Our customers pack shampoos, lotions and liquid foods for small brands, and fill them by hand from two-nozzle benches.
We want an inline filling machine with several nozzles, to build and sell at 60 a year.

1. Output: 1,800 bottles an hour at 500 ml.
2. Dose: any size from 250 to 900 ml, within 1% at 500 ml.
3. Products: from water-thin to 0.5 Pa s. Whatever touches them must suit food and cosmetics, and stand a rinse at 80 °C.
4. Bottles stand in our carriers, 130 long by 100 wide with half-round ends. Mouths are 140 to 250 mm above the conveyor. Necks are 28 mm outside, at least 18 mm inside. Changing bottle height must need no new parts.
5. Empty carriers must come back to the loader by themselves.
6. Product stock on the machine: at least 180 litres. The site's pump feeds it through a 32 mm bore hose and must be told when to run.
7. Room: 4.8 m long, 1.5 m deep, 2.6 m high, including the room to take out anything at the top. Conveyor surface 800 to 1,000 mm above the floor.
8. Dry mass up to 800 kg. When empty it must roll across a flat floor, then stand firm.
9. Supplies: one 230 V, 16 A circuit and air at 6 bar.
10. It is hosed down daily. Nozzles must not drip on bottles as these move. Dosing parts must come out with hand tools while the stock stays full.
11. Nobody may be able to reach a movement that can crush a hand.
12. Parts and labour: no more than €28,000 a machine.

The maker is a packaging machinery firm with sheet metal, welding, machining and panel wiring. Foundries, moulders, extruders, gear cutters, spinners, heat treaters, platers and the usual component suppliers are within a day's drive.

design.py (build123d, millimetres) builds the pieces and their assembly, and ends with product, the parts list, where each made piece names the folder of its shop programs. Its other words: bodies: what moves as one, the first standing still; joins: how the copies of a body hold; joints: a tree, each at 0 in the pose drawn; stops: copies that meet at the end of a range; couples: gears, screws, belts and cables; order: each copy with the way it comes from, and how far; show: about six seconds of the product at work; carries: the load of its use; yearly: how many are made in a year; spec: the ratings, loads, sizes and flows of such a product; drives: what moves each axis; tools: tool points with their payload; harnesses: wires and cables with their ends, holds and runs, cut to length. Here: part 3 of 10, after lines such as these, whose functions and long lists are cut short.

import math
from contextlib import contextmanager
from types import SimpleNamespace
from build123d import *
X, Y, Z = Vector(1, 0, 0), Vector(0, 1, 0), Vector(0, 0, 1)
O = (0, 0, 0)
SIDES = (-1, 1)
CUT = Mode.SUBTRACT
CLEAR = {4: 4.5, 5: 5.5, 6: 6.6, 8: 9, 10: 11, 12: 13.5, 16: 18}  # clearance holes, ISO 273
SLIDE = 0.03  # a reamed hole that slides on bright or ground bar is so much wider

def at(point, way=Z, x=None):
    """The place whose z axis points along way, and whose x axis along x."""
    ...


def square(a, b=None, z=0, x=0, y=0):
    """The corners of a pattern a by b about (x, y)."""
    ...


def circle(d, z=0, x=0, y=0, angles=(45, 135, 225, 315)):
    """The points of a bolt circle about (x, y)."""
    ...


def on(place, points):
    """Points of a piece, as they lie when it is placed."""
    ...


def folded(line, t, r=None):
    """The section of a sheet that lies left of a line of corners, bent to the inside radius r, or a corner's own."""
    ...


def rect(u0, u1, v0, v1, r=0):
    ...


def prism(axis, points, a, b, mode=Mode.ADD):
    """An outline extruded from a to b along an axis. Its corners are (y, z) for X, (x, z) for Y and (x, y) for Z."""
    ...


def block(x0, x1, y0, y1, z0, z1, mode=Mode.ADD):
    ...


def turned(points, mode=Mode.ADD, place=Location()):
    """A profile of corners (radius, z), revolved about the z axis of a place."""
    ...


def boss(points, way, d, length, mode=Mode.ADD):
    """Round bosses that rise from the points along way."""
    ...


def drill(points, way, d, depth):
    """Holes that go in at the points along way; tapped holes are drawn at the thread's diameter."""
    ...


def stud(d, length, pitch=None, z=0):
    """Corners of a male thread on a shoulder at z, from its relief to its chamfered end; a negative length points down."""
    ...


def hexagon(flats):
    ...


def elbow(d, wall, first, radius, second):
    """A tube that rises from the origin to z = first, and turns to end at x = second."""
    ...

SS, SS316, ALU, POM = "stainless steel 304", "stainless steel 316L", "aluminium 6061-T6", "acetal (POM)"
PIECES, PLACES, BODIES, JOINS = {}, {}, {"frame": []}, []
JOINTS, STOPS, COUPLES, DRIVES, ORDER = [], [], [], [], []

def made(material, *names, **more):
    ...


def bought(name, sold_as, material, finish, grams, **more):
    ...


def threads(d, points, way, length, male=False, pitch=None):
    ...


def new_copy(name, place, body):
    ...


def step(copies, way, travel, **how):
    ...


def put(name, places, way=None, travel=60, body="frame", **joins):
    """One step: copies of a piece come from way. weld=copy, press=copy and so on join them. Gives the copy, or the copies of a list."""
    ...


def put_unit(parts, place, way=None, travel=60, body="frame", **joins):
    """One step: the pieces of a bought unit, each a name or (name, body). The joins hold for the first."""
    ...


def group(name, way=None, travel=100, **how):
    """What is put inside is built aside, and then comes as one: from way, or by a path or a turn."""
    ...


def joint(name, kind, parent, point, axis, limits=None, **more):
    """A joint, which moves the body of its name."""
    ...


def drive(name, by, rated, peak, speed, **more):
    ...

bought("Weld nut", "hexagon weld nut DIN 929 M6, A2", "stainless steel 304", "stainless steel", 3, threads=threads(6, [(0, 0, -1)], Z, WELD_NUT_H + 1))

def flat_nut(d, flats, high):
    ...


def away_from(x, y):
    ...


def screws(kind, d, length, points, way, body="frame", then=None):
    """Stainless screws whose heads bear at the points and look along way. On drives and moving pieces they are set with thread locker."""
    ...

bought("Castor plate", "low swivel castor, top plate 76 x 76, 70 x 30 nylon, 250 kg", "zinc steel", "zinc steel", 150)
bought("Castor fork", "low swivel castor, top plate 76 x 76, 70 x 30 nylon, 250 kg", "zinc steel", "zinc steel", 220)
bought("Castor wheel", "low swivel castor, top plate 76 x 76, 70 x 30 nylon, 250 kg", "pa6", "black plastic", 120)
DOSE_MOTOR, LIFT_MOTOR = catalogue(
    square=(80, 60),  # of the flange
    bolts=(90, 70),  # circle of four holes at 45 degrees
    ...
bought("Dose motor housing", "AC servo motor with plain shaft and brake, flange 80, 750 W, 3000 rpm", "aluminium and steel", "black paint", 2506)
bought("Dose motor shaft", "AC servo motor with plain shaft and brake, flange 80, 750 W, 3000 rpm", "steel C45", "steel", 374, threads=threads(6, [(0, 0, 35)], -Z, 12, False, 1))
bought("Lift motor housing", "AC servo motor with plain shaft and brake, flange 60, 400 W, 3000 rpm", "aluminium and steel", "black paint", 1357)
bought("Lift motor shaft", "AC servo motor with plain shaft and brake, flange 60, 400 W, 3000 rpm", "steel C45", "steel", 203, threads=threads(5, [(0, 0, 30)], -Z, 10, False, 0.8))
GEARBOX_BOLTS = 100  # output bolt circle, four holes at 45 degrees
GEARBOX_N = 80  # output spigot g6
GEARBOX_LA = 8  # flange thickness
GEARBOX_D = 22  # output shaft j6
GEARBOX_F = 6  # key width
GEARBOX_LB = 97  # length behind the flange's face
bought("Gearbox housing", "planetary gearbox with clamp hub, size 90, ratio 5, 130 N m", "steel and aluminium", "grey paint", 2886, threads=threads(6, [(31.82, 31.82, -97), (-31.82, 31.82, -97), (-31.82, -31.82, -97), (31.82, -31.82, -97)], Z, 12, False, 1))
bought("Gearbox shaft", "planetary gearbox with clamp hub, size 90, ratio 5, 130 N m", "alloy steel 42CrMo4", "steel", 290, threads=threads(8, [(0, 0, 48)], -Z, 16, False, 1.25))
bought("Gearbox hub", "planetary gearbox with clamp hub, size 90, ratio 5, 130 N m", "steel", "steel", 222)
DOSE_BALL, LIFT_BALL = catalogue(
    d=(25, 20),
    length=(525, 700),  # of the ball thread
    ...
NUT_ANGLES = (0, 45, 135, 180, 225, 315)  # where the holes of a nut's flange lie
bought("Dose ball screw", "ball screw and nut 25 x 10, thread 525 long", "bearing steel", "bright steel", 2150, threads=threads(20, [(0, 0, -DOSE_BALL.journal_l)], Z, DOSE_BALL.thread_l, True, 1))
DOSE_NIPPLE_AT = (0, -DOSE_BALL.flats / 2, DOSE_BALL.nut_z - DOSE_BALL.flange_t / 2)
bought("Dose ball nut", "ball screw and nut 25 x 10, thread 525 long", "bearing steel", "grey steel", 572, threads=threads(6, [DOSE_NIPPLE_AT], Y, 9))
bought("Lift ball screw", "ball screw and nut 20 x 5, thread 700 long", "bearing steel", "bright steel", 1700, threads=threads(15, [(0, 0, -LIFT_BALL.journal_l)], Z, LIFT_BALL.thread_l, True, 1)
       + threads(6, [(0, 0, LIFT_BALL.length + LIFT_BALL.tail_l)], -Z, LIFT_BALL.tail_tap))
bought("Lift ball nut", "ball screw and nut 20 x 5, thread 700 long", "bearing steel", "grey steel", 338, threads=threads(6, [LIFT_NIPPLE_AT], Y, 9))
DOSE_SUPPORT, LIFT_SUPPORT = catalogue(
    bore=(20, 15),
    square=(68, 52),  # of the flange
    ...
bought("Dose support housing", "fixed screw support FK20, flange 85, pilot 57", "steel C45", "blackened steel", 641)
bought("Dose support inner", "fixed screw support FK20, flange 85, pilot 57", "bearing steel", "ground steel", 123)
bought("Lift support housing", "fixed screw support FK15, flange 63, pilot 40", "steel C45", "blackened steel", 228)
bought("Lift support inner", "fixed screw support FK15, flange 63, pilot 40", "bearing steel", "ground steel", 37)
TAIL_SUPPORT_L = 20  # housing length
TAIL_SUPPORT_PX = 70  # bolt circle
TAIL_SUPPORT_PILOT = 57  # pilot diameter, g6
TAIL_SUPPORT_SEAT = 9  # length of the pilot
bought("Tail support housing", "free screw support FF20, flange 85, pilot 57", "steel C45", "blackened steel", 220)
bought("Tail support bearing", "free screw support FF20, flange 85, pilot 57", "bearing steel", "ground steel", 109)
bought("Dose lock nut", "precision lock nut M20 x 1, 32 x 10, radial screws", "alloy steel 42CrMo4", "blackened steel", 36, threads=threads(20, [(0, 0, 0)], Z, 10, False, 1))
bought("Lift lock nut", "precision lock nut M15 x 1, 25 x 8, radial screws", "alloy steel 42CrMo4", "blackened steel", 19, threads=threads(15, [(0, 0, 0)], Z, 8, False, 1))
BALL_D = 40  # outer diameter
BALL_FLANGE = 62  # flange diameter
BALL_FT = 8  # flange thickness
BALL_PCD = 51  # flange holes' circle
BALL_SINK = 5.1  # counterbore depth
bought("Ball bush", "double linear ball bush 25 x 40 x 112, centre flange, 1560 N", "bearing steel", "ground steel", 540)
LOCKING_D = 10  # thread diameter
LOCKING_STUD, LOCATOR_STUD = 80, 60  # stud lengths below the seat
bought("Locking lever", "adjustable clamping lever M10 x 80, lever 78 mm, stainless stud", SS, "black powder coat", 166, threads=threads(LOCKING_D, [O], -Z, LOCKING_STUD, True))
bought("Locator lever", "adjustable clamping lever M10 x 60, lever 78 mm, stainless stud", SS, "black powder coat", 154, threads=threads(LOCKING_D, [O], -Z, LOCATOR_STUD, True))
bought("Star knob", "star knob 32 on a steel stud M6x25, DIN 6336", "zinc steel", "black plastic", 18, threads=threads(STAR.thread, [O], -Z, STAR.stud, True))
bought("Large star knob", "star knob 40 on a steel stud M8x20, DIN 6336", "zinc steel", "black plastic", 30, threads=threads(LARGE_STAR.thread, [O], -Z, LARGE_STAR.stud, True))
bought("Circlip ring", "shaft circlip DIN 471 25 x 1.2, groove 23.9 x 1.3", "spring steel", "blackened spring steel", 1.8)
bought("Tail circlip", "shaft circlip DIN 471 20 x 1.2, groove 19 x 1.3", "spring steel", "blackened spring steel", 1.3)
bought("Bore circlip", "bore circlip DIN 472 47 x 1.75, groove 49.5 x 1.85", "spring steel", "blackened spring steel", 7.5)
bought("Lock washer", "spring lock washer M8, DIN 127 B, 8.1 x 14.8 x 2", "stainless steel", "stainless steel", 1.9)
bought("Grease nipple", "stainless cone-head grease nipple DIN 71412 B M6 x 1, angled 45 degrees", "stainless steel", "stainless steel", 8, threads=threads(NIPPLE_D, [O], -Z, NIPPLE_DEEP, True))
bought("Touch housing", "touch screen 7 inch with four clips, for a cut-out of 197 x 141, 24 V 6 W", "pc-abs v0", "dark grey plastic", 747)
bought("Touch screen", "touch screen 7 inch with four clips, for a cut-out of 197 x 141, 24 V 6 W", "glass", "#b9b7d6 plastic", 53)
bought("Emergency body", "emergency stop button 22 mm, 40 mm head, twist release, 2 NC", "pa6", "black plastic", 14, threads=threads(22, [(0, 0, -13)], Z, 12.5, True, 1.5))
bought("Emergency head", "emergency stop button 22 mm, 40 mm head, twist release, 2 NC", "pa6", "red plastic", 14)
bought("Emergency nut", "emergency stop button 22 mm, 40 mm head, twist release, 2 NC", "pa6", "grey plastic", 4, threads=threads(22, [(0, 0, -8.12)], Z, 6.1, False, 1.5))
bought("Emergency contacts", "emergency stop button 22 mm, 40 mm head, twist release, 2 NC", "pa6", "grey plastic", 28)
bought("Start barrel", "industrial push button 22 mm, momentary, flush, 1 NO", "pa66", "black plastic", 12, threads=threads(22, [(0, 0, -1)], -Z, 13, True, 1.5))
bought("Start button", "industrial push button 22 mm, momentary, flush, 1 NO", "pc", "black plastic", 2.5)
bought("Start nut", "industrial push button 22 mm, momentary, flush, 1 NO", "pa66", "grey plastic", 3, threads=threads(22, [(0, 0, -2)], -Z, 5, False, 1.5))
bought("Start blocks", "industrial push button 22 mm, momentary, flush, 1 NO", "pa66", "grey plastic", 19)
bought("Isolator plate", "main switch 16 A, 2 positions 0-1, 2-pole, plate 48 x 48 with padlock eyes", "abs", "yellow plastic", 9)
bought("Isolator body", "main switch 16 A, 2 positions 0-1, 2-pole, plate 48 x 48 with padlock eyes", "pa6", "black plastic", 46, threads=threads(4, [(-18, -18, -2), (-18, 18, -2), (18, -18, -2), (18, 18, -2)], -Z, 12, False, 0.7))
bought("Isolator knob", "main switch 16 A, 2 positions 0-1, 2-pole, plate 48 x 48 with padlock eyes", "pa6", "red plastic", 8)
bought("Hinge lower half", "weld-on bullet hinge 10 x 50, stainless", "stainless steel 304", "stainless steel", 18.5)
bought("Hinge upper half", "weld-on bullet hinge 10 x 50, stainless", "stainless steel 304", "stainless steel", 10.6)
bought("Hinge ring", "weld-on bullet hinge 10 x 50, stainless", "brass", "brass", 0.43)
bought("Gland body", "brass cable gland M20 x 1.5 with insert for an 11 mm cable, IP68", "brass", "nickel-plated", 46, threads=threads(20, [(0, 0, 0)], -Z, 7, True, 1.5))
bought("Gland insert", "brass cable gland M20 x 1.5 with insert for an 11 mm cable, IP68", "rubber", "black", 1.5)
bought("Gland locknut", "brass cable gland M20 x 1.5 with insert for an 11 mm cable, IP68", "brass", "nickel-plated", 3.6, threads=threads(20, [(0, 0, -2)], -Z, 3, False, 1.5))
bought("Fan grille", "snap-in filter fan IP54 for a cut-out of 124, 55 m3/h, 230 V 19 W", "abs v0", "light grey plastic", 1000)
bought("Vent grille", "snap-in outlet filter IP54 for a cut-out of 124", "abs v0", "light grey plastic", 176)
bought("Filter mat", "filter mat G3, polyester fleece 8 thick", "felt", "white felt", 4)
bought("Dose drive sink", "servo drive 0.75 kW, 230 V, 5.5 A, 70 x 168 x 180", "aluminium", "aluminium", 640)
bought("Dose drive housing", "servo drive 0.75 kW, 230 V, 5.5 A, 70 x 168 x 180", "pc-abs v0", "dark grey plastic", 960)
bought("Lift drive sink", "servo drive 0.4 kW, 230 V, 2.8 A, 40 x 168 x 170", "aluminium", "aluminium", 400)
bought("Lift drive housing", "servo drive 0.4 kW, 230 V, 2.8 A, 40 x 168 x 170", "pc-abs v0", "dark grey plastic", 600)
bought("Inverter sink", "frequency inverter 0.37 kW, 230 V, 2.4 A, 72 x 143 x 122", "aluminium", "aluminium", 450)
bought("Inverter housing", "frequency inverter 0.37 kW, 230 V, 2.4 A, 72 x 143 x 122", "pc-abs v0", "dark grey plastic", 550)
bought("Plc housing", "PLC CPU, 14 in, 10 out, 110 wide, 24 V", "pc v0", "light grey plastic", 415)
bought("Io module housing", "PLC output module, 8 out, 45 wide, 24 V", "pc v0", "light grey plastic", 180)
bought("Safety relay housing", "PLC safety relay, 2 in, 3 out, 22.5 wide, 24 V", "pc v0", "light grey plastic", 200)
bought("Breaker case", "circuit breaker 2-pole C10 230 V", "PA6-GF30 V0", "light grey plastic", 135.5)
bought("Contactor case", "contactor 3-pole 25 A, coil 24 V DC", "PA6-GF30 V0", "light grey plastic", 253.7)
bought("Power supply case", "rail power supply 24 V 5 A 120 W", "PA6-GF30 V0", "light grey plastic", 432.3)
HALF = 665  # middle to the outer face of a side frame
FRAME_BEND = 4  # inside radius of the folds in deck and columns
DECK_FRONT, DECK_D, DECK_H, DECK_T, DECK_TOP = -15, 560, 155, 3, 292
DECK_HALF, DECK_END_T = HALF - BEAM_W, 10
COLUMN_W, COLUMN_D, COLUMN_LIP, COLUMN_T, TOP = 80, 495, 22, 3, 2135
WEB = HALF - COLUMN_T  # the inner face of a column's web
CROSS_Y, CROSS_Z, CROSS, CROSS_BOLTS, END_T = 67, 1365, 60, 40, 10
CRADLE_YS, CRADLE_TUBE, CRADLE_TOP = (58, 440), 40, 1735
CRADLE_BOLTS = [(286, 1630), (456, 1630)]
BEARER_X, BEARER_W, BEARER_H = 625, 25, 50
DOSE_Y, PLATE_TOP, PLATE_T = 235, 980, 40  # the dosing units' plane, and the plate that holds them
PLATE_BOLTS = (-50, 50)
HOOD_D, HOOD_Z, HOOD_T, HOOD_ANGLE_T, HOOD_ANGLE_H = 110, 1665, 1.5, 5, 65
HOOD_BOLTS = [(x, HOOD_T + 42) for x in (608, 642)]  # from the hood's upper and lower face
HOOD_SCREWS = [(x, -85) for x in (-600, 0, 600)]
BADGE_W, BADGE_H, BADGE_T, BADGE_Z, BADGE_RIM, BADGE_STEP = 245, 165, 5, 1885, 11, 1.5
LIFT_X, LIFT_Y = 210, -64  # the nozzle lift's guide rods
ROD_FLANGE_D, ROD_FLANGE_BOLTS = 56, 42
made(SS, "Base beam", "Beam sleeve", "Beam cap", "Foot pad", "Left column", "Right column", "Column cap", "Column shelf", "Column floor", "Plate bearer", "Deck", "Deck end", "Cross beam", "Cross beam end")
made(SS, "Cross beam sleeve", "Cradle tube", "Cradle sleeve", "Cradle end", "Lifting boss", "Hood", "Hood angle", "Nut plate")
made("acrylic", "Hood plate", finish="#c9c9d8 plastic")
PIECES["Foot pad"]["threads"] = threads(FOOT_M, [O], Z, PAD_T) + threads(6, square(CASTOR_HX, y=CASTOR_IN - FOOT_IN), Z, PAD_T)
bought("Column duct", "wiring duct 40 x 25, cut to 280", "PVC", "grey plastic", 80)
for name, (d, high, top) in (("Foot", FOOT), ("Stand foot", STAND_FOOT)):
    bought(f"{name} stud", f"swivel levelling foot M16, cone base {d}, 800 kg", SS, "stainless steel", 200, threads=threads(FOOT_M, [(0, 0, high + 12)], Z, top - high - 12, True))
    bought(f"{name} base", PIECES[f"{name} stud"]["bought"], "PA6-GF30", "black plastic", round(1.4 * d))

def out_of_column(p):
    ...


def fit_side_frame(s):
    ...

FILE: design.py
def fit_frame():
    with group("deck"):
        deck = put("Deck", (0, DECK_FRONT, DECK_TOP))
        put("Deck end", [(s * (DECK_HALF - DECK_END_T / 2), DECK_FRONT, DECK_TOP) for s in SIDES], -Z, 170, weld=deck)
    fit_side_frame(-1)
    with group("cross beam", X, 120):
        tube = put("Cross beam", (0, CROSS_Y, CROSS_Z))
        put("Cross beam sleeve", [(s * MANIFOLD_BOLTS / 2, CROSS_Y, CROSS_Z) for s in SIDES], Z, 80, weld=tube)
        for s in SIDES:
            put("Cross beam end", at((s * WEB, CROSS_Y, CROSS_Z), s * X), s * X, weld=tube)
    with group("cradle", X, 120):
        tubes = put("Cradle tube", [(0, y, CRADLE_TOP - CRADLE_TUBE / 2) for y in CRADLE_YS])
        for y, tube in zip(CRADLE_YS, tubes):
            put("Cradle sleeve", [(s * LUG_BOLT_X, y, CRADLE_TOP - CRADLE_TUBE / 2) for s in SIDES], Z, weld=tube)
        for s in SIDES:
            put("Cradle end", (s * (WEB - END_T / 2), 0, CRADLE_TOP), s * X, weld=tubes)
    put("Cylinder plate", (0, DOSE_Y, PLATE_TOP), X, 120)
    fit_side_frame(1)
    for s in SIDES:
        screws("Button screw", 8, 12, on(at((s * HALF, CROSS_Y, CROSS_Z), X), square(CROSS_BOLTS)), s * X)
        screws("Button screw", 10, 16, [(s * HALF, y, z) for y, z in CRADLE_BOLTS], s * X)
    screws("Cap screw", 10, 55, [(s * BEARER_X, DOSE_Y + y, PLATE_TOP) for s in SIDES for y in PLATE_BOLTS], Z, then=out_of_column)
    put("Plate rib", (0, DOSE_Y + PLATE_RIB_Y, PLATE_TOP - PLATE_T), -Z)
    screws("Button screw", 8, 50, [(x, DOSE_Y + PLATE_RIB_Y, PLATE_TOP) for x in PLATE_RIB_XS], Z)


def fit_hood():
    put("Hood angle", [Pos(0, 0, HOOD_Z + HOOD_T), Pos(0, 0, TOP - HOOD_T) * Rot(0, 180, 0)], -Y, 150)
    bolts = [Vector(s * x, 0, z) for s in SIDES for x, rise in HOOD_BOLTS for z in (HOOD_Z + rise, TOP - rise)]
    screws("Cap screw", 8, 20, [p - Y * HOOD_ANGLE_T for p in bolts], -Y)
    screws("Cap screw", 6, 16, [p for s in SIDES for p in circle(ROD_FLANGE_BOLTS, HOOD_Z + HOOD_T + HOOD_ANGLE_T, s * LIFT_X, LIFT_Y, (0, 180))], Z)
    hood = put("Hood", at((0, -HOOD_D, (TOP + HOOD_Z) / 2), Y), -Y, 150)
    for z, way in ((HOOD_Z, -Z), (TOP, Z)):
        screws("Button screw", 5, 10, [(x, y, z) for x, y in HOOD_SCREWS], way)
    put("Hood plate", (0, -HOOD_D, BADGE_Z), -Y, glue=hood)  # on adhesive film


# ======================================================================== clamp joints, ISO 2852
CLAMPS = {"Small": (50.5, 40, 37), "Arm": (64, 50, 44), "Large": (91, 70, 60)}  # flange, tube, bore
FERRULE_L, FERRULE_RIM, FERRULE_BACK, GASKET_T = 20, 2.85, 20, 2  # the flange's back slopes by 20 degrees
CLAMP_H, CLAMP_WALL, BEAD_IN, BEAD_R, GASKET_FREE = 17, 6, 3.5, 1.25, 2.4

made(SS316, "Small ferrule", "Large ferrule")
made(SS, "Arm ferrule")
for size, (flange, _, _) in CLAMPS.items():
    bought(f"{size} clamp jaw", f"hinged sanitary clamp {flange} with wing nut, ISO 2852", SS, "stainless steel", round(1.8 * flange))
    bought(f"{size} clamp wing", PIECES[f"{size} clamp jaw"]["bought"], SS, "stainless steel", round(2.7 * flange))
    bought(f"{size} gasket", f"clamp gasket {flange}, ISO 2852", "silicone", "white rubber", round(flange / 12))


def ferrule(size, bore=None, neck=None, sealed=True):
    """Its face lies on z = 0, its welding end toward +z. Where no gasket seals it, its rim is so much thicker."""
    rim = FERRULE_RIM if sealed else FERRULE_RIM + GASKET_T / 2
    flange, tube, inside = (d / 2 for d in CLAMPS[size])
    inside, tube = inside if bore is None else bore / 2, neck / 2 if neck else tube
    turned([(inside, 0), (flange, 0), (flange, rim), (tube, rim + (flange - tube) * math.tan(math.radians(FERRULE_BACK))), (tube, FERRULE_L), (inside, FERRULE_L)])
    if sealed:
        Torus(flange - BEAD_IN, BEAD_R, mode=CUT)  # groove for the gasket's bead


def make_ferrule(size):
    with BuildPart() as part:
        ferrule(size)
    return part.part


def make_small_ferrule():
    return make_ferrule("Small")


def make_arm_ferrule():
    return make_ferrule("Arm")


def make_large_ferrule():
    return make_ferrule("Large")


def make_gasket(size):
    flange, _, bore = CLAMPS[size]
    with BuildPart() as gasket:
        turned(rect(bore / 2, flange / 2, -GASKET_FREE / 2, GASKET_FREE / 2))
        turned(rect(flange / 2 - BEAD_IN - BEAD_R, flange / 2 - BEAD_IN + BEAD_R, -GASKET_T / 2 - BEAD_R, GASKET_T / 2 + BEAD_R, BEAD_R))
    return gasket.part


def clamp_half(size, s):
    """The half on side s of x = 0. The clamp is shut about z, with its hinge toward -y and its wing nut toward +y."""
    flange, tube, _ = (d / 2 for d in CLAMPS[size])
    rim, slope, out = GASKET_T / 2 + FERRULE_RIM, math.tan(math.radians(FERRULE_BACK)), flange + CLAMP_WALL
    with BuildPart() as half:
        turned([(tube + 2, -CLAMP_H / 2), (out, -CLAMP_H / 2, 4), (out, CLAMP_H / 2, 4), (tube + 2, CLAMP_H / 2)])
        prism("Z", rect(-8, 8, -out - 11, 3 - out, 3), -6, 6)  # hinge
        prism("Z", rect(-11, 11, out - 4, out + 16, 2), -6, 6)  # lugs
        boss([(-13, out + 9, 0)], X, 9, 40)
        prism("Z", [(25, out + 4), (42, out - 7, 5), (49, out + 9, 8), (42, out + 25, 5), (25, out + 14)], -2.5, 2.5)  # wing nut
        drill([(38, out + 9, -3)], Z, 10, 6)
        turned([(tube, -rim - (flange - tube) * slope), (flange + 1.5, 1.5 * slope - rim), (flange + 1.5, rim - 1.5 * slope), (tube, rim + (flange - tube) * slope)], CUT)
        split(bisect_by=Plane.YZ, keep=Keep.TOP if s > 0 else Keep.BOTTOM)
    return half.part


def make_clamp_jaw(size):
    return clamp_half(size, -1)


def make_clamp_wing(size):
    return clamp_half(size, 1)


def fit_clamp(size, place, ferrules, body="frame"):
    """The clamp's halves close on the two flanges from both sides."""
    place = place if isinstance(place, Location) else Pos(place)
    for s, half in zip(SIDES, ("jaw", "wing")):
        put(f"{size} clamp {half}", place, s * place.x_axis.direction, CLAMPS[size][0] / 2 + 2, body, clamp=ferrules)


# ======================================================================== dosing drive
UNIT_PITCH = 155
UNIT_XS = [k * UNIT_PITCH for k in (-3, -2, -1, 1, 2, 3)]
PLATE_HALF, PLATE_D = 645, 150
PLATE_RIB_HALF, PLATE_RIB_T, PLATE_RIB_H, PLATE_RIB_HOLE = 560, 20, 120, 25  # it takes the 790 N m between screw and cylinders: the plate gives under 0.2
PLATE_RIB_Y, PLATE_RIB_XS = (PLATE_RIB_T - PLATE_D) / 2, [s * x for s in SIDES for x in (390, 510)]
CYLINDER_D, BANK_X = 70, 2 * UNIT_PITCH  # a bank of three cylinders shares one clamp bar
WAIST_D, WAIST_ZS = 67, (4, 52)  # where a cylinder is clamped, from its lower end
CLAMP_BAR_HALF, CLAMP_BAR_D, CLAMP_BAR_R, CLAMP_GAP = 218, 55, 8, 2
BANK_LEVERS = [s * x for s in SIDES for x in (UNIT_PITCH / 2, 202)]
LEVER_XS = [s * BANK_X + x for s in SIDES for x in BANK_LEVERS]
GUIDE_X, GUIDE_D = 70, 25
SCREW_Z = PLATE_TOP - 2 - DOSE_SUPPORT.pilot_l  # the ball screw's upper shoulder
TIE_TOP, TIE_T, TIE_D = SCREW_Z - DOSE_BALL.length - 8, 20, 90
BUFFER_D, TOP_BUFFER, LOW_BUFFER = 60, (59, 55), (51, 14)  # length, and depth of the cup that keeps the load off the ball bush's seal
CROSSBAR_TOP, CROSSBAR_HALF, CROSSBAR_D, CROSSBAR_T = SCREW_Z - DOSE_BALL.nut_z, 500, 90, 50
DOSE_STROKE = PLATE_TOP - PLATE_T - TOP_BUFFER[0] - CROSSBAR_TOP  # 365: 1030 ml
DOSE_LANTERN, DOSE_LANTERN_H, DOSE_LANTERN_BOLTS, LANTERN_R, LANTERN_ROOF, KEY_HOLE = 110, 115, 90, 5, 18, 11
DOSE_COUPLING = (50, 54, DOSE_BALL.drive_d, GEARBOX_D)  # outside, length, bores
DOSE_COUPLING_Z = SCREW_Z + DOSE_BALL.journal_l + 2
DOSE_LEAD, DOSE_RATIO = 10, 5
FLANGE_SEAT = BALL_FLANGE + 1  # the bushes' flanges lie flush in the crossbar
SWITCH_X, SWITCH_BAR_W, SWITCH_BAR_T, SWITCH_FOOT_BOLT, SWITCH_SLOT = 60, 24, 3, -38, 24
SWITCH_D, SWITCH_L, SWITCH_THREAD, SWITCH_GAP, SWITCH_LAP = 12, 60, 48, 2, 3  # a switch sees the crossbar in the last 3 mm of its stroke
SWITCH_ZS = {"HOME": CROSSBAR_TOP - CROSSBAR_T + SWITCH_LAP, "LIMIT": CROSSBAR_TOP + DOSE_STROKE - SWITCH_LAP}
GUARD_T, GUARD_HALF, GUARD_EAR, GUARD_ZS, GUARD_LIP = 1.5, HALF - COLUMN_W - 2, 50, (365, PLATE_TOP + 3), (290, 415)
GUARD_SCREWS = [(GUARD_HALF + GUARD_EAR - 15, z) for z in (420, 870)]

made(ALU, "Cylinder plate", "Clamp bar", "Crossbar", "Tie plate", "Dose lantern")
made("hardened shaft steel", "Dose guide")
made(SS, "Plate rib", "Switch bar", "Dose guard")
bought("End switch", "inductive proximity switch M12 x 1, two-wire 24 V DC, 4 mm on all metals", "brass", "nickel-plated", 35, threads=threads(SWITCH_D, [O], Z, SWITCH_THREAD, True, 1))
bought("Switch nut", "sensor nut M12 x 1", "brass", "nickel-plated", 4, threads=threads(SWITCH_D, [O], Z, 4, pitch=1))
bought("Dose buffer", "polyurethane buffer sleeve 60 x 25 x 51, one end cupped", "rubber PU", "black rubber", 135)
bought("Top buffer", "polyurethane buffer sleeve 60 x 25 x 59, one end cupped", "rubber PU", "black rubber", 105)
bought("Dose coupling", "bellows coupling 30 N m, clamp hubs 17 and 22", "aluminium", "aluminium", 210)


def make_cylinder_plate():
    """Origin: on the ball screw's axis, in its top face."""
    with BuildPart() as plate:
        block(-PLATE_HALF, PLATE_HALF, -PLATE_D / 2, PLATE_D / 2, -PLATE_T, 0)
        for s in SIDES:  # bays for the clamp bars
            prism("Z", rect(s * BANK_X - CLAMP_BAR_HALF - CLAMP_GAP, s * BANK_X + CLAMP_BAR_HALF + CLAMP_GAP, -CLAMP_GAP / 2, PLATE_D, CLAMP_BAR_R + CLAMP_GAP), -PLATE_T, 0, CUT)
        drill([(x, 0, 0) for x in UNIT_XS], -Z, WAIST_D, PLATE_T)
        drill([(x, 0, -PLATE_T / 2) for x in LEVER_XS], -Y, LOCKING_D, LOCKING_STUD - CLAMP_BAR_D + 5)
        drill([O], -Z, DOSE_SUPPORT.pilot, PLATE_T)  # FK 20 mount
        drill(circle(DOSE_SUPPORT.bolts), -Z, 6, 18)
        drill(square(DOSE_LANTERN_BOLTS), -Z, CLEAR[8], PLATE_T)
        drill([(s * BEARER_X, y, 0) for s in SIDES for y in PLATE_BOLTS] + [(s * GUIDE_X, 0, 0) for s in SIDES], -Z, CLEAR[10], PLATE_T)
        drill([(s * GUIDE_X, 0, -PLATE_T) for s in SIDES], Z, GUIDE_D, 15)
        drill([(SWITCH_X, -PLATE_D / 2, -PLATE_T / 2)], Y, 5, 17)
        drill([(x, PLATE_RIB_Y, 0) for x in PLATE_RIB_XS], -Z, CLEAR[8], PLATE_T)
    return plate.part


def make_clamp_bar():
    """Four levers of 6 kN draw it onto three cylinders, each of which then holds 3 kN by friction, against the 850 N that lift it. Origin: on the middle cylinder's axis."""
    with BuildPart() as bar:
        prism("Z", rect(-CLAMP_BAR_HALF, CLAMP_BAR_HALF, CLAMP_GAP / 2, CLAMP_BAR_D, CLAMP_BAR_R), -PLATE_T, 0)
        drill([(k * UNIT_PITCH, 0, 0) for k in (-1, 0, 1)], -Z, WAIST_D, PLATE_T)
        drill([(x, 0, -PLATE_T / 2) for x in BANK_LEVERS], Y, CLEAR[LOCKING_D], CLAMP_BAR_D)
    return bar.part


def make_plate_rib():
    """Stands on edge under the plate's front. Origin: the middle of its upper edge."""
    with BuildPart() as rib:
        block(-PLATE_RIB_HALF, PLATE_RIB_HALF, -PLATE_RIB_T / 2, PLATE_RIB_T / 2, -PLATE_RIB_H, 0)
        drill([(x, 0, 0) for x in PLATE_RIB_XS], -Z, 8, 14)
        drill([(SWITCH_X, -PLATE_RIB_T / 2, SWITCH_ZS["LIMIT"] - PLATE_TOP + PLATE_T)], Y, PLATE_RIB_HOLE, PLATE_RIB_T)
    return rib.part


def guide_shaft(length, ends):
    """A ground rod for LM25 bushes, tapped M10 at the ends given."""
    r = GUIDE_D / 2 - 0.01
    turned([(0, 0), (r - 1, 0), (r, 1), (r, length - 1), (r - 1, length), (0, length)])
    for z, way in ends:
        drill([(0, 0, z)], way, 10, 25)


def make_dose_guide():
    length = PLATE_TOP - PLATE_T + 15 - TIE_TOP + 5
    with BuildPart() as shaft:
        guide_shaft(length, [(0, Z), (length, -Z)])
    return shaft.part


def make_dose_buffer(length, cup):
    with BuildPart() as sleeve:
        turned(rect(GUIDE_D / 2 - 0.4, BUFFER_D / 2, 0, length))
        drill([(0, 0, length)], -Z, BALL_D + 2, cup)
    return sleeve.part


def make_crossbar():
    with BuildPart() as bar:
        prism("Z", [(s * x, s * y, 6) for s in SIDES for x, y in ((CROSSBAR_HALF, 25), (130, CROSSBAR_D / 2), (-130, CROSSBAR_D / 2), (-CROSSBAR_HALF, 25))], -CROSSBAR_T, 0)
        drill([O], -Z, DOSE_BALL.nut_d, CROSSBAR_T)  # nut housing 25
        drill(circle(DOSE_BALL.bolts, angles=NUT_ANGLES), -Z, 6, 22)
        for s in SIDES:  # bush seats LM25
            drill([(s * GUIDE_X, 0, 0)], -Z, BALL_D, CROSSBAR_T)
            drill([(s * GUIDE_X, 0, 0)], -Z, FLANGE_SEAT, BALL_FT)
            drill(circle(BALL_PCD, -BALL_FT, s * GUIDE_X), -Z, 5, 17)
        drill([(x, 0, 0) for x in UNIT_XS], -Z, SEAT_THREAD[0], SEAT_THREAD[1] + 4)
        drill([(x, 0, 0) for x in UNIT_XS], -Z, SEAT_THREAD[0] - SEAT_THREAD[2], CROSSBAR_T)  # a rod whose pin has sheared passes here
    return bar.part

def make_tie_plate():
    half = GUIDE_X + BUFFER_D / 2
    with BuildPart() as plate:
        prism("Z", rect(-half, half, -TIE_D / 2, TIE_D / 2, 6), -TIE_T, 0)
        drill([(SWITCH_X, SWITCH_FOOT_BOLT, 0)], -Z, 5, TIE_T)
        drill([O], -Z, TAIL_SUPPORT_PILOT, TIE_T)
        drill(circle(TAIL_SUPPORT_PX), -Z, 6, TIE_T)
        drill([(s * GUIDE_X, 0, 0) for s in SIDES], -Z, CLEAR[10], TIE_T)
        drill([(s * GUIDE_X, 0, 0) for s in SIDES], -Z, GUIDE_D, 5)
    return plate.part


def lantern(side, high, room, spigot, bolts, motor_bolts, thread, motor_thread, keys):
    """A housing round a coupling, from the plate (z = 0) to the motor's flange, with holes for the coupling's key."""
    prism("Z", rect(-side / 2, side / 2, -side / 2, side / 2, LANTERN_R), 0, high)
    drill([O], Z, room, high - LANTERN_ROOF)
    drill([O], Z, spigot, high)
    drill(square(bolts), Z, thread, 2.5 * thread)
    drill(circle(motor_bolts, high), -Z, motor_thread, LANTERN_ROOF - 2)
    drill([(0, side / 2, z) for z in keys], -Y, KEY_HOLE, side / 2)


def make_dose_lantern():
    with BuildPart() as part:  # planetary square 90 mount
        lantern(DOSE_LANTERN, DOSE_LANTERN_H, 88, GEARBOX_N, DOSE_LANTERN_BOLTS, GEARBOX_BOLTS, 8, 6, (46, 84))
    return part.part


def coupling(d, length, first, second):
    hub = 0.3 * length
    turned([(first / 2, 0), (d / 2, 0), (d / 2, hub), (d / 2 - 3, hub), (d / 2 - 3, length - hub), (d / 2, length - hub), (d / 2, length), (second / 2, length), (second / 2, length / 2), (first / 2, length / 2)])


def make_dose_coupling():
    with BuildPart() as part:
        coupling(*DOSE_COUPLING)
        block(-GEARBOX_F / 2, GEARBOX_F / 2, -GEARBOX_D / 2 - 2.8, 0, DOSE_COUPLING[1] / 2, DOSE_COUPLING[1], CUT)  # keyed hub 22
    return part.part


def make_switch_bar():
    """Stands in front of the crossbar, from the tie plate to the cylinder plate. Origin: in the tie plate's top, in the screw's plane."""
    front, half, r = -PLATE_D / 2 - SWITCH_BAR_T, SWITCH_BAR_W / 2, SWITCH_D / 2 + 0.25
    top, bolt = PLATE_TOP - PLATE_T / 2 - TIE_TOP, CLEAR[5] / 2
    with BuildPart() as bar:
        prism("X", folded([(front, PLATE_TOP - TIE_TOP - 8), (front, 0), (SWITCH_FOOT_BOLT + 7, 0)], SWITCH_BAR_T, FRAME_BEND), -half, half)
        for z in SWITCH_ZS.values():  # sensor bracket M12
            prism("Y", rect(-r, r, z - TIE_TOP - SWITCH_SLOT / 2, z - TIE_TOP + SWITCH_SLOT / 2, r), front, front + SWITCH_BAR_T, CUT)
        prism("Y", rect(-bolt, bolt, top - 6, top + 6, bolt), front, front + SWITCH_BAR_T, CUT)  # a slot, so that the bar takes none of the guides' load
        drill([(0, SWITCH_FOOT_BOLT, 0)], Z, CLEAR[5], SWITCH_BAR_T)
    return bar.part


def make_end_switch():
    """Origin: its sensing face."""
    with BuildPart() as switch:
        turned([(0, 0), (SWITCH_D / 2, 0), (SWITCH_D / 2, SWITCH_THREAD), (5.2, SWITCH_THREAD), (5.2, SWITCH_L), (0, SWITCH_L)])
        boss([(0, 0, SWITCH_L)], -Z, 12, 7)  # M12 connector
    return switch.part


def make_switch_nut():
    return flat_nut(SWITCH_D, 17, 4)


def make_dose_guard():
    """Roof, back and floor round the crossbar's stroke; its ears are screwed to the columns."""
    (low, high), back = GUARD_ZS, COLUMN_D + GUARD_T
    with BuildPart() as guard:
        prism("X", folded([GUARD_LIP, (back, low), (back, high), (DOSE_Y + CLAMP_BAR_D + 3, high)], GUARD_T, 2), -GUARD_HALF, GUARD_HALF)
        prism("Y", rect(-GUARD_HALF - GUARD_EAR, GUARD_HALF + GUARD_EAR, low + 20, high - 20, 8), COLUMN_D, back)
        drill([(s * x, COLUMN_D, z) for s in SIDES for x, z in GUARD_SCREWS], Y, CLEAR[6], GUARD_T)
    return guard.part


def fit_guard():
    put("Dose guard", O, Y, 230)
    screws("Button screw", 6, 12, [(s * x, COLUMN_D + GUARD_T, z) for s in SIDES for x, z in GUARD_SCREWS], Y)


def fit_end_switch(name):
    face, z = DOSE_Y - PLATE_D / 2, SWITCH_ZS[name]
    put("End switch", at((SWITCH_X, DOSE_Y - CROSSBAR_D / 2 - SWITCH_GAP, z), -Y), -Y)
    for y, way in ((face, Y), (face - SWITCH_BAR_T, -Y)):
        put("Switch nut", at((SWITCH_X, y, z), way), way, 30 if way == Y else 60)


def fit_dosing_drive():
    here = lambda z, x=0: Vector(x, DOSE_Y, z)
    guides, screw_at = (-GUIDE_X, GUIDE_X), at(here(SCREW_Z), -Z)
    put_unit(["Dose support housing", ("Dose support inner", "dose screw")], screw_at, Z)
    screws("Cap screw", 6, 35, circle(DOSE_SUPPORT.bolts, PLATE_TOP + DOSE_SUPPORT.flange_t, 0, DOSE_Y), Z)
    with group("dosing slide", path=[[0, 0, -108], [0, 500, 0]]):
        crossbar = put("Crossbar", here(CROSSBAR_TOP), body="dose")
        bushes = put("Ball bush", [at(here(CROSSBAR_TOP - BALL_FT, x), -Z) for x in guides], Z, 70, "dose")
        screws("Cap screw", 5, 16, [p for x in guides for p in circle(BALL_PCD, CROSSBAR_TOP - BALL_SINK, x, DOSE_Y)], Z, "dose")
        with group("dose ball screw", Z, 130):
            screw, nut = put_unit([("Dose ball screw", "dose screw"), ("Dose ball nut", "dose")], screw_at)
            put("Grease nipple", screw_at * at(DOSE_NIPPLE_AT, -Y, -Z), Y, 30, "dose")  # it looks up and to the rear
        screws("Cap screw", 6, 30, circle(DOSE_BALL.bolts, CROSSBAR_TOP + DOSE_BALL.flange_t, 0, DOSE_Y, NUT_ANGLES), Z, "dose")
        shafts = put("Dose guide", [here(TIE_TOP - 5, x) for x in guides], Z, 180)
        upper = [put("Top buffer", at(here(PLATE_TOP - PLATE_T, x), -Z), Z, 80, press=shaft) for x, shaft in zip(guides, shafts)]
        lower = [put("Dose buffer", here(TIE_TOP, x), -Z, 70, press=shaft) for x, shaft in zip(guides, shafts)]
    screws("Cap screw", 10, 45, [here(PLATE_TOP, x) for x in guides], Z)
    with group("tie plate", -Z, 40):
        put("Tie plate", here(TIE_TOP))
        tail = put_unit(["Tail support housing", ("Tail support bearing", "dose screw")], here(TIE_TOP + 1), Z)
        screws("Cap screw", 6, 25, circle(TAIL_SUPPORT_PX, TIE_TOP + TAIL_SUPPORT_L - TAIL_SUPPORT_SEAT, 0, DOSE_Y), Z)
        with group("end switches", -Y):
            put("Switch bar", here(TIE_TOP, SWITCH_X))
            fit_end_switch("HOME")
        screws("Cap screw", 5, 16, [(SWITCH_X, DOSE_Y + SWITCH_FOOT_BOLT, TIE_TOP + SWITCH_BAR_T)], Z)
    JOINS.append([tail[1], screw, "press"])
    put("Tail circlip", screw_at * Pos(0, 0, DOSE_BALL.length + DOSE_BALL.groove_z + 0.05), -Z, 20, "dose screw", snap=screw)
    screws("Cap screw", 10, 35, [here(TIE_TOP - TIE_T, x) for x in guides], -Z)
    fit_end_switch("LIMIT")
    screws("Cap screw", 5, 16, [here(PLATE_TOP - PLATE_T / 2, SWITCH_X) - Y * (PLATE_D / 2 + SWITCH_BAR_T)], -Y)
    put("Dose lock nut", here(SCREW_Z + DOSE_SUPPORT.inner_l), Z, 60, "dose screw")
    clutch = put("Dose coupling", here(DOSE_COUPLING_Z), Z, 40, "dose screw", clamp=screw)
    put("Dose lantern", here(PLATE_TOP), Z, 110)
    screws("Cap screw", 8, 55, square(DOSE_LANTERN_BOLTS, z=PLATE_TOP - PLATE_T, y=DOSE_Y), -Z)
    flange = PLATE_TOP + DOSE_LANTERN_H
    _, output, hub = put_unit(["Gearbox housing", ("Gearbox shaft", "dose screw"), ("Gearbox hub", "dose motor")], at(here(flange), -Z), Z)
    screws("Cap screw", 6, 20, circle(GEARBOX_BOLTS, flange + GEARBOX_LA, 0, DOSE_Y), Z, then=away_from(0, DOSE_Y))
    motor = put_unit(["Dose motor housing", ("Dose motor shaft", "dose motor")], at(here(flange + GEARBOX_LB), -Z, -X), Z)
    screws("Cap screw", 6, 16, circle(DOSE_MOTOR.bolts, flange + GEARBOX_LB + DOSE_MOTOR.flange_t, 0, DOSE_Y), Z, then=away_from(0, DOSE_Y))
    JOINS.extend([[clutch, output, "clamp"], [hub, motor[1], "clamp"]])
    joint("dose", "slide", "frame", here(CROSSBAR_TOP), Z, (0, DOSE_STROKE))
    joint("dose screw", "hinge", "frame", here(SCREW_Z), Z)
    joint("dose motor", "hinge", "frame", here(flange + GEARBOX_LB), Z)
    STOPS.extend([{"joint": "dose", "at": 0, "between": [crossbar, lower[0]]}, {"joint": "dose", "at": DOSE_STROKE, "between": [bushes[0], upper[0]]}])
    COUPLES.append({"follows": "dose screw", "drive": "dose", "ratio": -360 / DOSE_LEAD, "between": [screw, nut], "unit": True})
    COUPLES.append({"follows": "dose motor", "drive": "dose screw", "ratio": DOSE_RATIO, "between": [hub, output], "unit": True})
    drive("dose", motor, 6500, 19000, 100, brake=True)  # 2.39 N m x 5 x 0.97 x 0.9 x 2 pi / 10 mm, at 3000 rpm


# ======================================================================== dosing units
BORE, CYLINDER_Z, CYLINDER_L, BORE_LEAD = 60, 935, 481, 5
PISTON_PLAY = 0.6  # PTFE gains 0.4 on the bore in a rinse of 80 C
PISTON_H, PISTON_Z, PISTON_ROD_D, PISTON_STUD, PISTON_TAP = 45, 1005, 20, (12, 30), 35
PISTON_ROD_L = PISTON_Z - CROSSBAR_TOP - FERRULE_L  # from its foot's clamp face to the piston
TOMMY_D, TOMMY_Z = 6, 40  # the hole by which the rod is held while the piston is screwed on
SHEAR_PIN_D, SHEAR_PIN_Z, FOOT_NECK = 2, 14, 28  # the pin carries 950 N at 3 bar and breaks at 2.5 to 3 kN, which is 8.5 to 10 bar on a blocked piston
ROD_WAY, SEAT_THREAD, SEAT_FLATS = PISTON_ROD_D + 0.5, (26, 20, 1.5), (36, 12)  # seat and crossbar then slide up the standing rod; the thread's diameter, length and pitch
PISTON_RING, PISTON_RING_ZS = (54, 3.5), (10, 30)
VALVE_W, VALVE_D, VALVE_CHAMFER = 80, 90, 8
VALVE_Z = CYLINDER_Z + CYLINDER_L + 2 * FERRULE_L + GASKET_T + VALVE_W / 2
CORE_D, CORE_L, PORT_D, CORE_STEM, COVER_T, COVER_BOLTS = 50, 66, 25, 20, 15, 60
CORE_PLAY, COVER_RING, STEM_RING, STEM_RING_Y = 0.16, (45, 3), (16, 2.5), 45.5
CORE_PIVOT, PIVOT_BUSH, STEM_BUSH, THRUST_T = 10, (14, 6), (24, 8), 2  # the core's two bearings: diameter and length of their seats
BUSH_PRESS, CORE_CHROME, RUNNING_PLAY = 0.06, 0.01, 0.06
BUSH_PLAY = BUSH_PRESS + 2 * CORE_CHROME + RUNNING_PLAY  # off the journals: a pressed bush passes all its interference on to its bore
BUSH_PROUD, END_FLOAT = 0.3, 0.3  # the pivot bush stands above the floor, so that the core floats between two PEEK faces
DRIVE_SOCKET, SOCKET_RELIEF = 10, 3.4  # its floor stays 0.95 off the actuator's shaft, which takes no thrust
OUTLET_DROP = 18  # the outlet lies under the core's axis
HOSE_D, HOSE_BORE, HOSE_SPIGOT_BORE, HOSE_SPIGOT_L, HOSE_BARB = 22, 16, 13, 40, 0.4
HOSE_FROM, CLIP_Z, CLIP_W, CLIP_T = 11, 18, 9, 0.7  # along the spigot
ACTUATOR_D, ACTUATOR_L, ACTUATOR_FLANGE, ACTUATOR_SQUARE = 63, 51, 6, 9
TAP_L, TAP_BALL, TAP_HANDLE_X, TAP_HANDLE_L = 78, 42, -72, 135
TAP_Z = VALVE_Z + VALVE_W / 2 + FERRULE_L + GASKET_T + TAP_L / 2
DRAIN_DROP, DRAIN_R, DRAIN_REACH = 68, 60, 85  # the hopper's drain
MANIFOLD_L, MANIFOLD_D, MANIFOLD_H, MANIFOLD_BOLTS, MANIFOLD_PITCH = 150, 40, 30, 134, 16  # a solenoid valve for each head: the moment at which it drops, as the stroke ends at a creep, trims that dose
MANIFOLD = Pos(0, CROSS_Y, CROSS_Z + CROSS / 2)
MANIFOLD_XS = [(k - 2.5) * MANIFOLD_PITCH for k in range(len(UNIT_XS))]
MANIFOLD_PORTS = [(x, MANIFOLD_D / 2 + 14, z) for x in MANIFOLD_XS for z in (8, 22)]  # the mouths
MANIFOLD_SUPPLY, MANIFOLD_SOCKET, MANIFOLD_EXHAUST = (MANIFOLD_L / 2 + 14, 10, 12), (MANIFOLD_L / 2 + 12, -9, 12), (-MANIFOLD_L / 2, 10, 12)

made(SS316, "Dosing cylinder", "Piston rod", "Valve body", "Valve core", "Valve cover", "Hose spigot", "Drain elbow")
made(SS, "Rod foot")
made(SS, "Rod seat", threads=threads(SEAT_THREAD[0], [(0, 0, FERRULE_L)], Z, SEAT_THREAD[1], True, SEAT_THREAD[2]))
PIECES["Crossbar"]["threads"] = threads(SEAT_THREAD[0], [(x, 0, 0) for x in UNIT_XS], -Z, SEAT_THREAD[1] + 4, pitch=SEAT_THREAD[2])
made("PTFE", "Piston", threads=threads(PISTON_STUD[0], [O], Z, PISTON_TAP))
made("PEEK", "Pivot bush", "Stem bush", finish="#b9a88c plastic")
PIECES["Piston rod"]["threads"] = threads(PISTON_STUD[0], [(0, 0, PISTON_ROD_L)], Z, PISTON_STUD[1], True)
bought("Shear pin", "coiled spring pin ISO 8748 2 x 28, A2, 2.5 kN in double shear", "stainless spring steel 301", "stainless steel", 0.6)
ACTUATOR_PORTS = [(0, ACTUATOR_L, z) for z in (-15, 15)]
bought("Actuator body", "pneumatic vane actuator 40, 90 degrees, 3.7 N m at 6 bar", "aluminium", "dark grey paint", 380, threads=threads(5, ACTUATOR_PORTS, -Y, 5))
bought("Actuator shaft", PIECES["Actuator body"]["bought"], "stainless steel", "stainless steel", 50)
bought("Hose end", "end of the reinforced silicone hose 22 x 16, 10 bar, bursts at 35, with worm-drive hose clip DIN 3017 16-25 x 9, W4", "silicone", "#ddd0d2 rubber", 22)
bought("Tap body", "sanitary ball valve DN25 with PTFE seats, clamp ends 50.5", SS316, "stainless steel", 900)
bought("Tap ball", PIECES["Tap body"]["bought"], SS316, "stainless steel", 260)
bought("Tap grip", PIECES["Tap body"]["bought"], "PP", "#3a62c0 plastic", 6)
bought("Head manifold", "valve manifold IP65, 6 x 5/2 solenoid valves 24 V 1 W, push-in 6, with silencer and M12 connector", "aluminium", "black plastic", 720)


def make_dosing_cylinder():
    """Honed tube, clamped by its waist at the height at which its tap meets the hopper. The shoulder 1 under the plate keeps any thrust from driving the head up into the hopper.
    With the clamp bar off it drops off the gasket, and the head comes out to the rear. Origin: its lower end."""
    r, outside = BORE / 2, CYLINDER_D / 2
    with BuildPart() as tube:
        turned([(r + 1.5, 0), (outside - 1, 0), (outside, 1), (outside, CYLINDER_L), (r, CYLINDER_L), (r, BORE_LEAD)])
        turned(rect(WAIST_D / 2, outside, *WAIST_ZS), CUT)
    return tube.part


def make_piston():
    """Screwed onto its rod from below, so that no hole passes its seals."""
    r = (BORE - PISTON_PLAY) / 2
    with BuildPart() as piston:
        turned([(0, 0), (r - 1, 0), (r, 2), (r, PISTON_H - 2), (r - 1, PISTON_H), (0, PISTON_H)])
        drill([O], Z, PISTON_STUD[0], PISTON_TAP)
        for z in PISTON_RING_ZS:
            turned(rect(PISTON_RING[0] / 2, BORE / 2, z - 2.3, z + 2.3), CUT)
    return piston.part


def make_piston_rod():
    """Only the shear pin holds it in its foot. Origin: as the foot's."""
    r = PISTON_ROD_D / 2
    with BuildPart() as rod:
        turned([(0, 1), (r - 1, 1), (r, 3), (r, PISTON_ROD_L), *stud(*PISTON_STUD, z=PISTON_ROD_L), (0, PISTON_ROD_L + PISTON_STUD[1])])
        drill([(-r, 0, SHEAR_PIN_Z)], X, SHEAR_PIN_D, PISTON_ROD_D)
        drill([(-r, 0, TOMMY_Z)], X, TOMMY_D, PISTON_ROD_D)
    return rod.part


def make_rod_foot():
    """The clamp flange on the rod."""
    with BuildPart() as foot:
        ferrule("Small", bore=PISTON_ROD_D + SLIDE, neck=FOOT_NECK, sealed=False)
        drill([(-FOOT_NECK / 2, 0, SHEAR_PIN_Z)], X, SHEAR_PIN_D, FOOT_NECK)
    return foot.part


def make_rod_seat():
    """The clamp flange on the crossbar, screwed in with thread locker."""
    flats, high = SEAT_FLATS
    with BuildPart() as seat:
        ferrule("Small", bore=ROD_WAY, sealed=False)
        turned([(ROD_WAY / 2, FERRULE_L), *stud(*SEAT_THREAD, z=FERRULE_L), (ROD_WAY / 2, FERRULE_L + SEAT_THREAD[1])])
        for s in SIDES:
            block(s * flats / 2, s * flats, -flats, flats, FERRULE_L - high, FERRULE_L, CUT)  # for a spanner
    return seat.part


def seal_bore(point, way, d, depth):
    """A bore with a lead-in for an O-ring."""
    turned([(0, 0), (d / 2 + 0.7, 0), (d / 2, 2), (d / 2, depth), (0, depth)], CUT, at(point, way))


def valve_outline():
    half, short = VALVE_W / 2, VALVE_W / 2 - VALVE_CHAMFER
    return [(s * u, s * v) for s in SIDES for u, v in ((half, -short), (half, short), (short, half), (-short, half))]


def make_valve_body():
    """Origin: where the ports' axis meets the core's. The hopper is above, the cylinder below, the outlet in front."""
    with BuildPart() as body:
        prism("Y", valve_outline(), -VALVE_D / 2, VALVE_D / 2)
        seal_bore((0, VALVE_D / 2, 0), -Y, CORE_D, (VALVE_D + CORE_L) / 2)
        drill([(0, -CORE_L / 2, 0)], -Y, *PIVOT_BUSH)
        drill([(0, 0, -VALVE_W / 2)], Z, PORT_D, VALVE_W)
        drill([(0, -VALVE_D / 2, -OUTLET_DROP)], Y, HOSE_SPIGOT_BORE, (VALVE_D - CORE_L) / 2)
        drill([(0, -VALVE_D / 2, -OUTLET_DROP)], Y, HOSE_BORE, 3)
        drill([(x, VALVE_D / 2, z) for x, z, _ in square(COVER_BOLTS)], -Y, 6, 14)
    return body.part


def make_valve_core():
    """Hard chromed. As drawn its cross bore joins hopper and cylinder; a quarter turn brings the side slot between cylinder and outlet. One opens before the other shuts, so no piston is ever locked in."""
    nose, front, rear, end = 0.5 - CORE_L / 2 - PIVOT_BUSH[1], BUSH_PROUD + (END_FLOAT - CORE_L) / 2, (CORE_L - END_FLOAT) / 2 - THRUST_T, VALVE_D / 2 + COVER_T - 1
    r, pivot, stem, flat = (CORE_D - CORE_PLAY) / 2, (CORE_PIVOT - BUSH_PLAY) / 2, (CORE_STEM - BUSH_PLAY) / 2, ACTUATOR_SQUARE / 2
    with BuildPart() as core:
        turned([(0, nose), (pivot - 0.5, nose), (pivot, nose + 0.5), (pivot, front), (r - 0.5, front), (r, front + 0.5), (r, rear), (stem, rear), (stem, end - 1), (stem - 0.5, end), (0, end)], place=at(O, Y))
        turned(rect(STEM_RING[0] / 2, CORE_STEM / 2, STEM_RING_Y - 1.65, STEM_RING_Y + 1.65), CUT, at(O, Y))
        drill([(0, 0, -CORE_D / 2)], Z, PORT_D, CORE_D)
        prism("X", rect(-CORE_L, 10, -7, 7, 7), 15, CORE_D, CUT)
        prism("Y", rect(-flat, flat, -flat, flat), end - DRIVE_SOCKET, end, CUT)  # socket for the actuator's square, with room for the cutter at its corners
        drill([(x, end, z) for x, z, _ in square(ACTUATOR_SQUARE, ACTUATOR_SQUARE - SOCKET_RELIEF)], -Y, SOCKET_RELIEF, DRIVE_SOCKET)
    return core.part


def make_valve_cover():
    """Origin: in the face that lies on the body."""
    spigot = (VALVE_D - CORE_L) / 2
    with BuildPart() as cover:
        prism("Y", valve_outline(), 0, COVER_T)
        boss([O], -Y, CORE_D - 0.03, spigot)
        turned(rect(COVER_RING[0] / 2, CORE_D / 2, -spigot / 2 - 2, 2 - spigot / 2), CUT, at(O, Y))
        drill([(0, -spigot, 0)], Y, *STEM_BUSH)
        seal_bore((0, STEM_BUSH[1] - spigot, 0), Y, CORE_STEM, spigot + COVER_T)
        drill([(x, 0, z) for x, z, _ in square(COVER_BOLTS)], Y, CLEAR[6], COVER_T)
    return cover.part


def make_pivot_bush():
    """Pressed down to its seat's floor. Origin: the mouth of its seat."""
    r, length = (PIVOT_BUSH[0] + BUSH_PRESS) / 2, PIVOT_BUSH[1]
    with BuildPart() as bush:
        turned([(CORE_PIVOT / 2, -BUSH_PROUD), (r, -BUSH_PROUD), (r, length - 0.8), (r - 0.5, length), (CORE_PIVOT / 2, length)])
    return bush.part


def make_stem_bush():
    """Its flange takes the thrust of the product on the stem; both ends of its bore lead the stem's O-ring in. Origin: the mouth of its seat."""
    r, length, flange, bore = (STEM_BUSH[0] + BUSH_PRESS) / 2, STEM_BUSH[1] - 0.3, CORE_D / 2 - 0.5, CORE_STEM / 2
    with BuildPart() as bush:
        turned([(bore, 0), (bore + 0.7, -THRUST_T), (flange, -THRUST_T), (flange, 0), (r, 0), (r, length - 0.8), (r - 0.5, length), (bore + 0.6, length), (bore, length - 1.5)])
    return bush.part


def make_hose_spigot():
    r, length = HOSE_BORE / 2, HOSE_SPIGOT_L
    with BuildPart() as spigot:
        turned([(HOSE_SPIGOT_BORE / 2, 0), (r, 0), (r, length - 16), (r + HOSE_BARB, length - 15), (r, length - 9), (r + HOSE_BARB, length - 8), (r - 0.6, length), (HOSE_SPIGOT_BORE / 2, length)])
    return spigot.part


def make_hose_end():
    """The stretch of a product hose that lies on the spigot, with its clip behind the barbs. Origin: as the spigot's."""
    r = HOSE_D / 2
    with BuildPart() as end:
        turned(rect(HOSE_BORE / 2, r, HOSE_FROM, HOSE_SPIGOT_L))
        turned(rect(r, r + CLIP_T, CLIP_Z - CLIP_W / 2, CLIP_Z + CLIP_W / 2))
        prism("X", [(r - 1, CLIP_Z - 6), (r + 10, CLIP_Z - 6, 4), (r + 10, CLIP_Z + 6, 4), (r - 1, CLIP_Z + 6)], -7, 7)  # the worm's housing
        prism("X", [(r + 5.5 + y, CLIP_Z + z) for y, z in hexagon(7)], 7, 13)
    return end.part


def fit_spigot(place, owner, body="frame"):
    way = place.z_axis.direction
    spigot = put("Hose spigot", place, way, 20, body, weld=owner)
    put("Hose end", place, way, 35, body, clamp=spigot)


def make_actuator_body():
    with BuildPart() as body:
        prism("Y", valve_outline(), 0, ACTUATOR_FLANGE)
        turned([(0, 0), (ACTUATOR_D / 2, 0), (ACTUATOR_D / 2, ACTUATOR_L, 4), (0, ACTUATOR_L)], place=at(O, Y))
        drill([O], Y, 14.1, 40)
        drill([(x, 0, z) for x, z, _ in square(COVER_BOLTS)], Y, CLEAR[6], ACTUATOR_FLANGE)
        drill(ACTUATOR_PORTS, -Y, 5, 5)
    return body.part


def make_actuator_shaft():
    half = ACTUATOR_SQUARE / 2
    with BuildPart() as shaft:
        boss([O], Y, 14, 39.9)
        block(-half, half, -9.9, 0, -half, half)
    return shaft.part


def make_tap_body():
    with BuildPart() as body:
        turned([(0, -TAP_L / 2), (19, -TAP_L / 2), (19, -20), (33, -17, 8), (33, 17, 8), (19, 20), (19, TAP_L / 2), (0, TAP_L / 2)])
        add([at((0, 0, s * TAP_L / 2), -s * Z) * make_ferrule("Small") for s in SIDES])
        turned([(0, TAP_HANDLE_X + 10), (14, TAP_HANDLE_X + 10), (14, -48), (21, -48, 2), (21, 44, 2), (15, 44), (15, 58, 3), (0, 58)], place=at(O, X))  # stem gland and end cap
        drill([(0, 0, -TAP_L / 2)], Z, PORT_D, TAP_L)
        Sphere(TAP_BALL / 2 + 0.05, mode=CUT)
        drill([O], -X, 12.1, -TAP_HANDLE_X)
    return body.part


def make_tap_ball():
    """With its stem and handle; open as drawn."""
    with BuildPart() as ball:
        Sphere(TAP_BALL / 2)
        boss([O], -X, 12, -TAP_HANDLE_X)
        boss([(TAP_HANDLE_X + 9.9, 0, 0)], -X, 26, 24)
        boss([(TAP_HANDLE_X, 0, 0)], -Z, 10, TAP_HANDLE_L - 10)
        drill([(0, 0, -TAP_BALL / 2)], Z, PORT_D, TAP_BALL)
    return ball.part


def make_tap_grip():
    with BuildPart() as grip:
        turned([(0, 0), (11, 0, 6), (9, 34, 3), (4.98, 34), (4.98, 10), (0, 10)], place=Pos(TAP_HANDLE_X, 0, -TAP_HANDLE_L))
    return grip.part


def make_drain_elbow():
    with BuildPart() as tube:
        elbow(CLAMPS["Small"][1], 1.5, DRAIN_DROP, DRAIN_R, DRAIN_REACH)
    return tube.part


def silencer(place):
    turned([(0, 0), (5.5, 0), (5.5, 5), (5, 5), (4, 20), (0, 20)], place=place)


def make_head_manifold():
    with BuildPart() as part:
        prism("Z", rect(-MANIFOLD_L / 2, MANIFOLD_L / 2, -MANIFOLD_D / 2, MANIFOLD_D / 2, 3), 0, MANIFOLD_H)
        for x in MANIFOLD_XS:  # spool housing, coil and hand override
            prism("X", [(-24, MANIFOLD_H), (44, MANIFOLD_H), (44, MANIFOLD_H + 24, 3), (18, MANIFOLD_H + 24, 3), (18, MANIFOLD_H + 18), (-24, MANIFOLD_H + 18, 2)], x - 7.5, x + 7.5)
        boss([(x, 10, MANIFOLD_H) for x in MANIFOLD_XS], Z, 5, 21)
        for mouths, way in ((MANIFOLD_PORTS, -Y), ([MANIFOLD_SUPPLY], -X)):
            boss(mouths, way, 12, 14)
            drill(mouths, way, 4, 14)
        boss([MANIFOLD_SOCKET], -X, 12, 12)  # M12 connector, 8 poles
        silencer(at(MANIFOLD_EXHAUST, -X))
        drill([(s * MANIFOLD_BOLTS / 2, 0, 0) for s in SIDES], Z, CLEAR[5], MANIFOLD_H)
    return part.part


def fit_tap(x, name, below, shut=False):
    """A tap on its gasket, clamped to the ferrule below."""
    centre, seam = Pos(x, DOSE_Y, TAP_Z), Pos(x, DOSE_Y, TAP_Z - (TAP_L + GASKET_T) / 2)
    put("Small gasket", seam, Z, 20)
    parts = [new_copy("Tap body", centre, "frame"), *[new_copy(part, centre * Rot(90 * shut, 0, 0), name) for part in ("Tap ball", "Tap grip")]]
    step(parts, Z, 30)
    JOINS.append([parts[2], parts[1], "press"])
    fit_clamp("Small", seam, [below, parts[0]])
    joint(name, "hinge", "frame", centre.position, -X, (0, 90), holds_by=parts[:2])
    return parts[0]
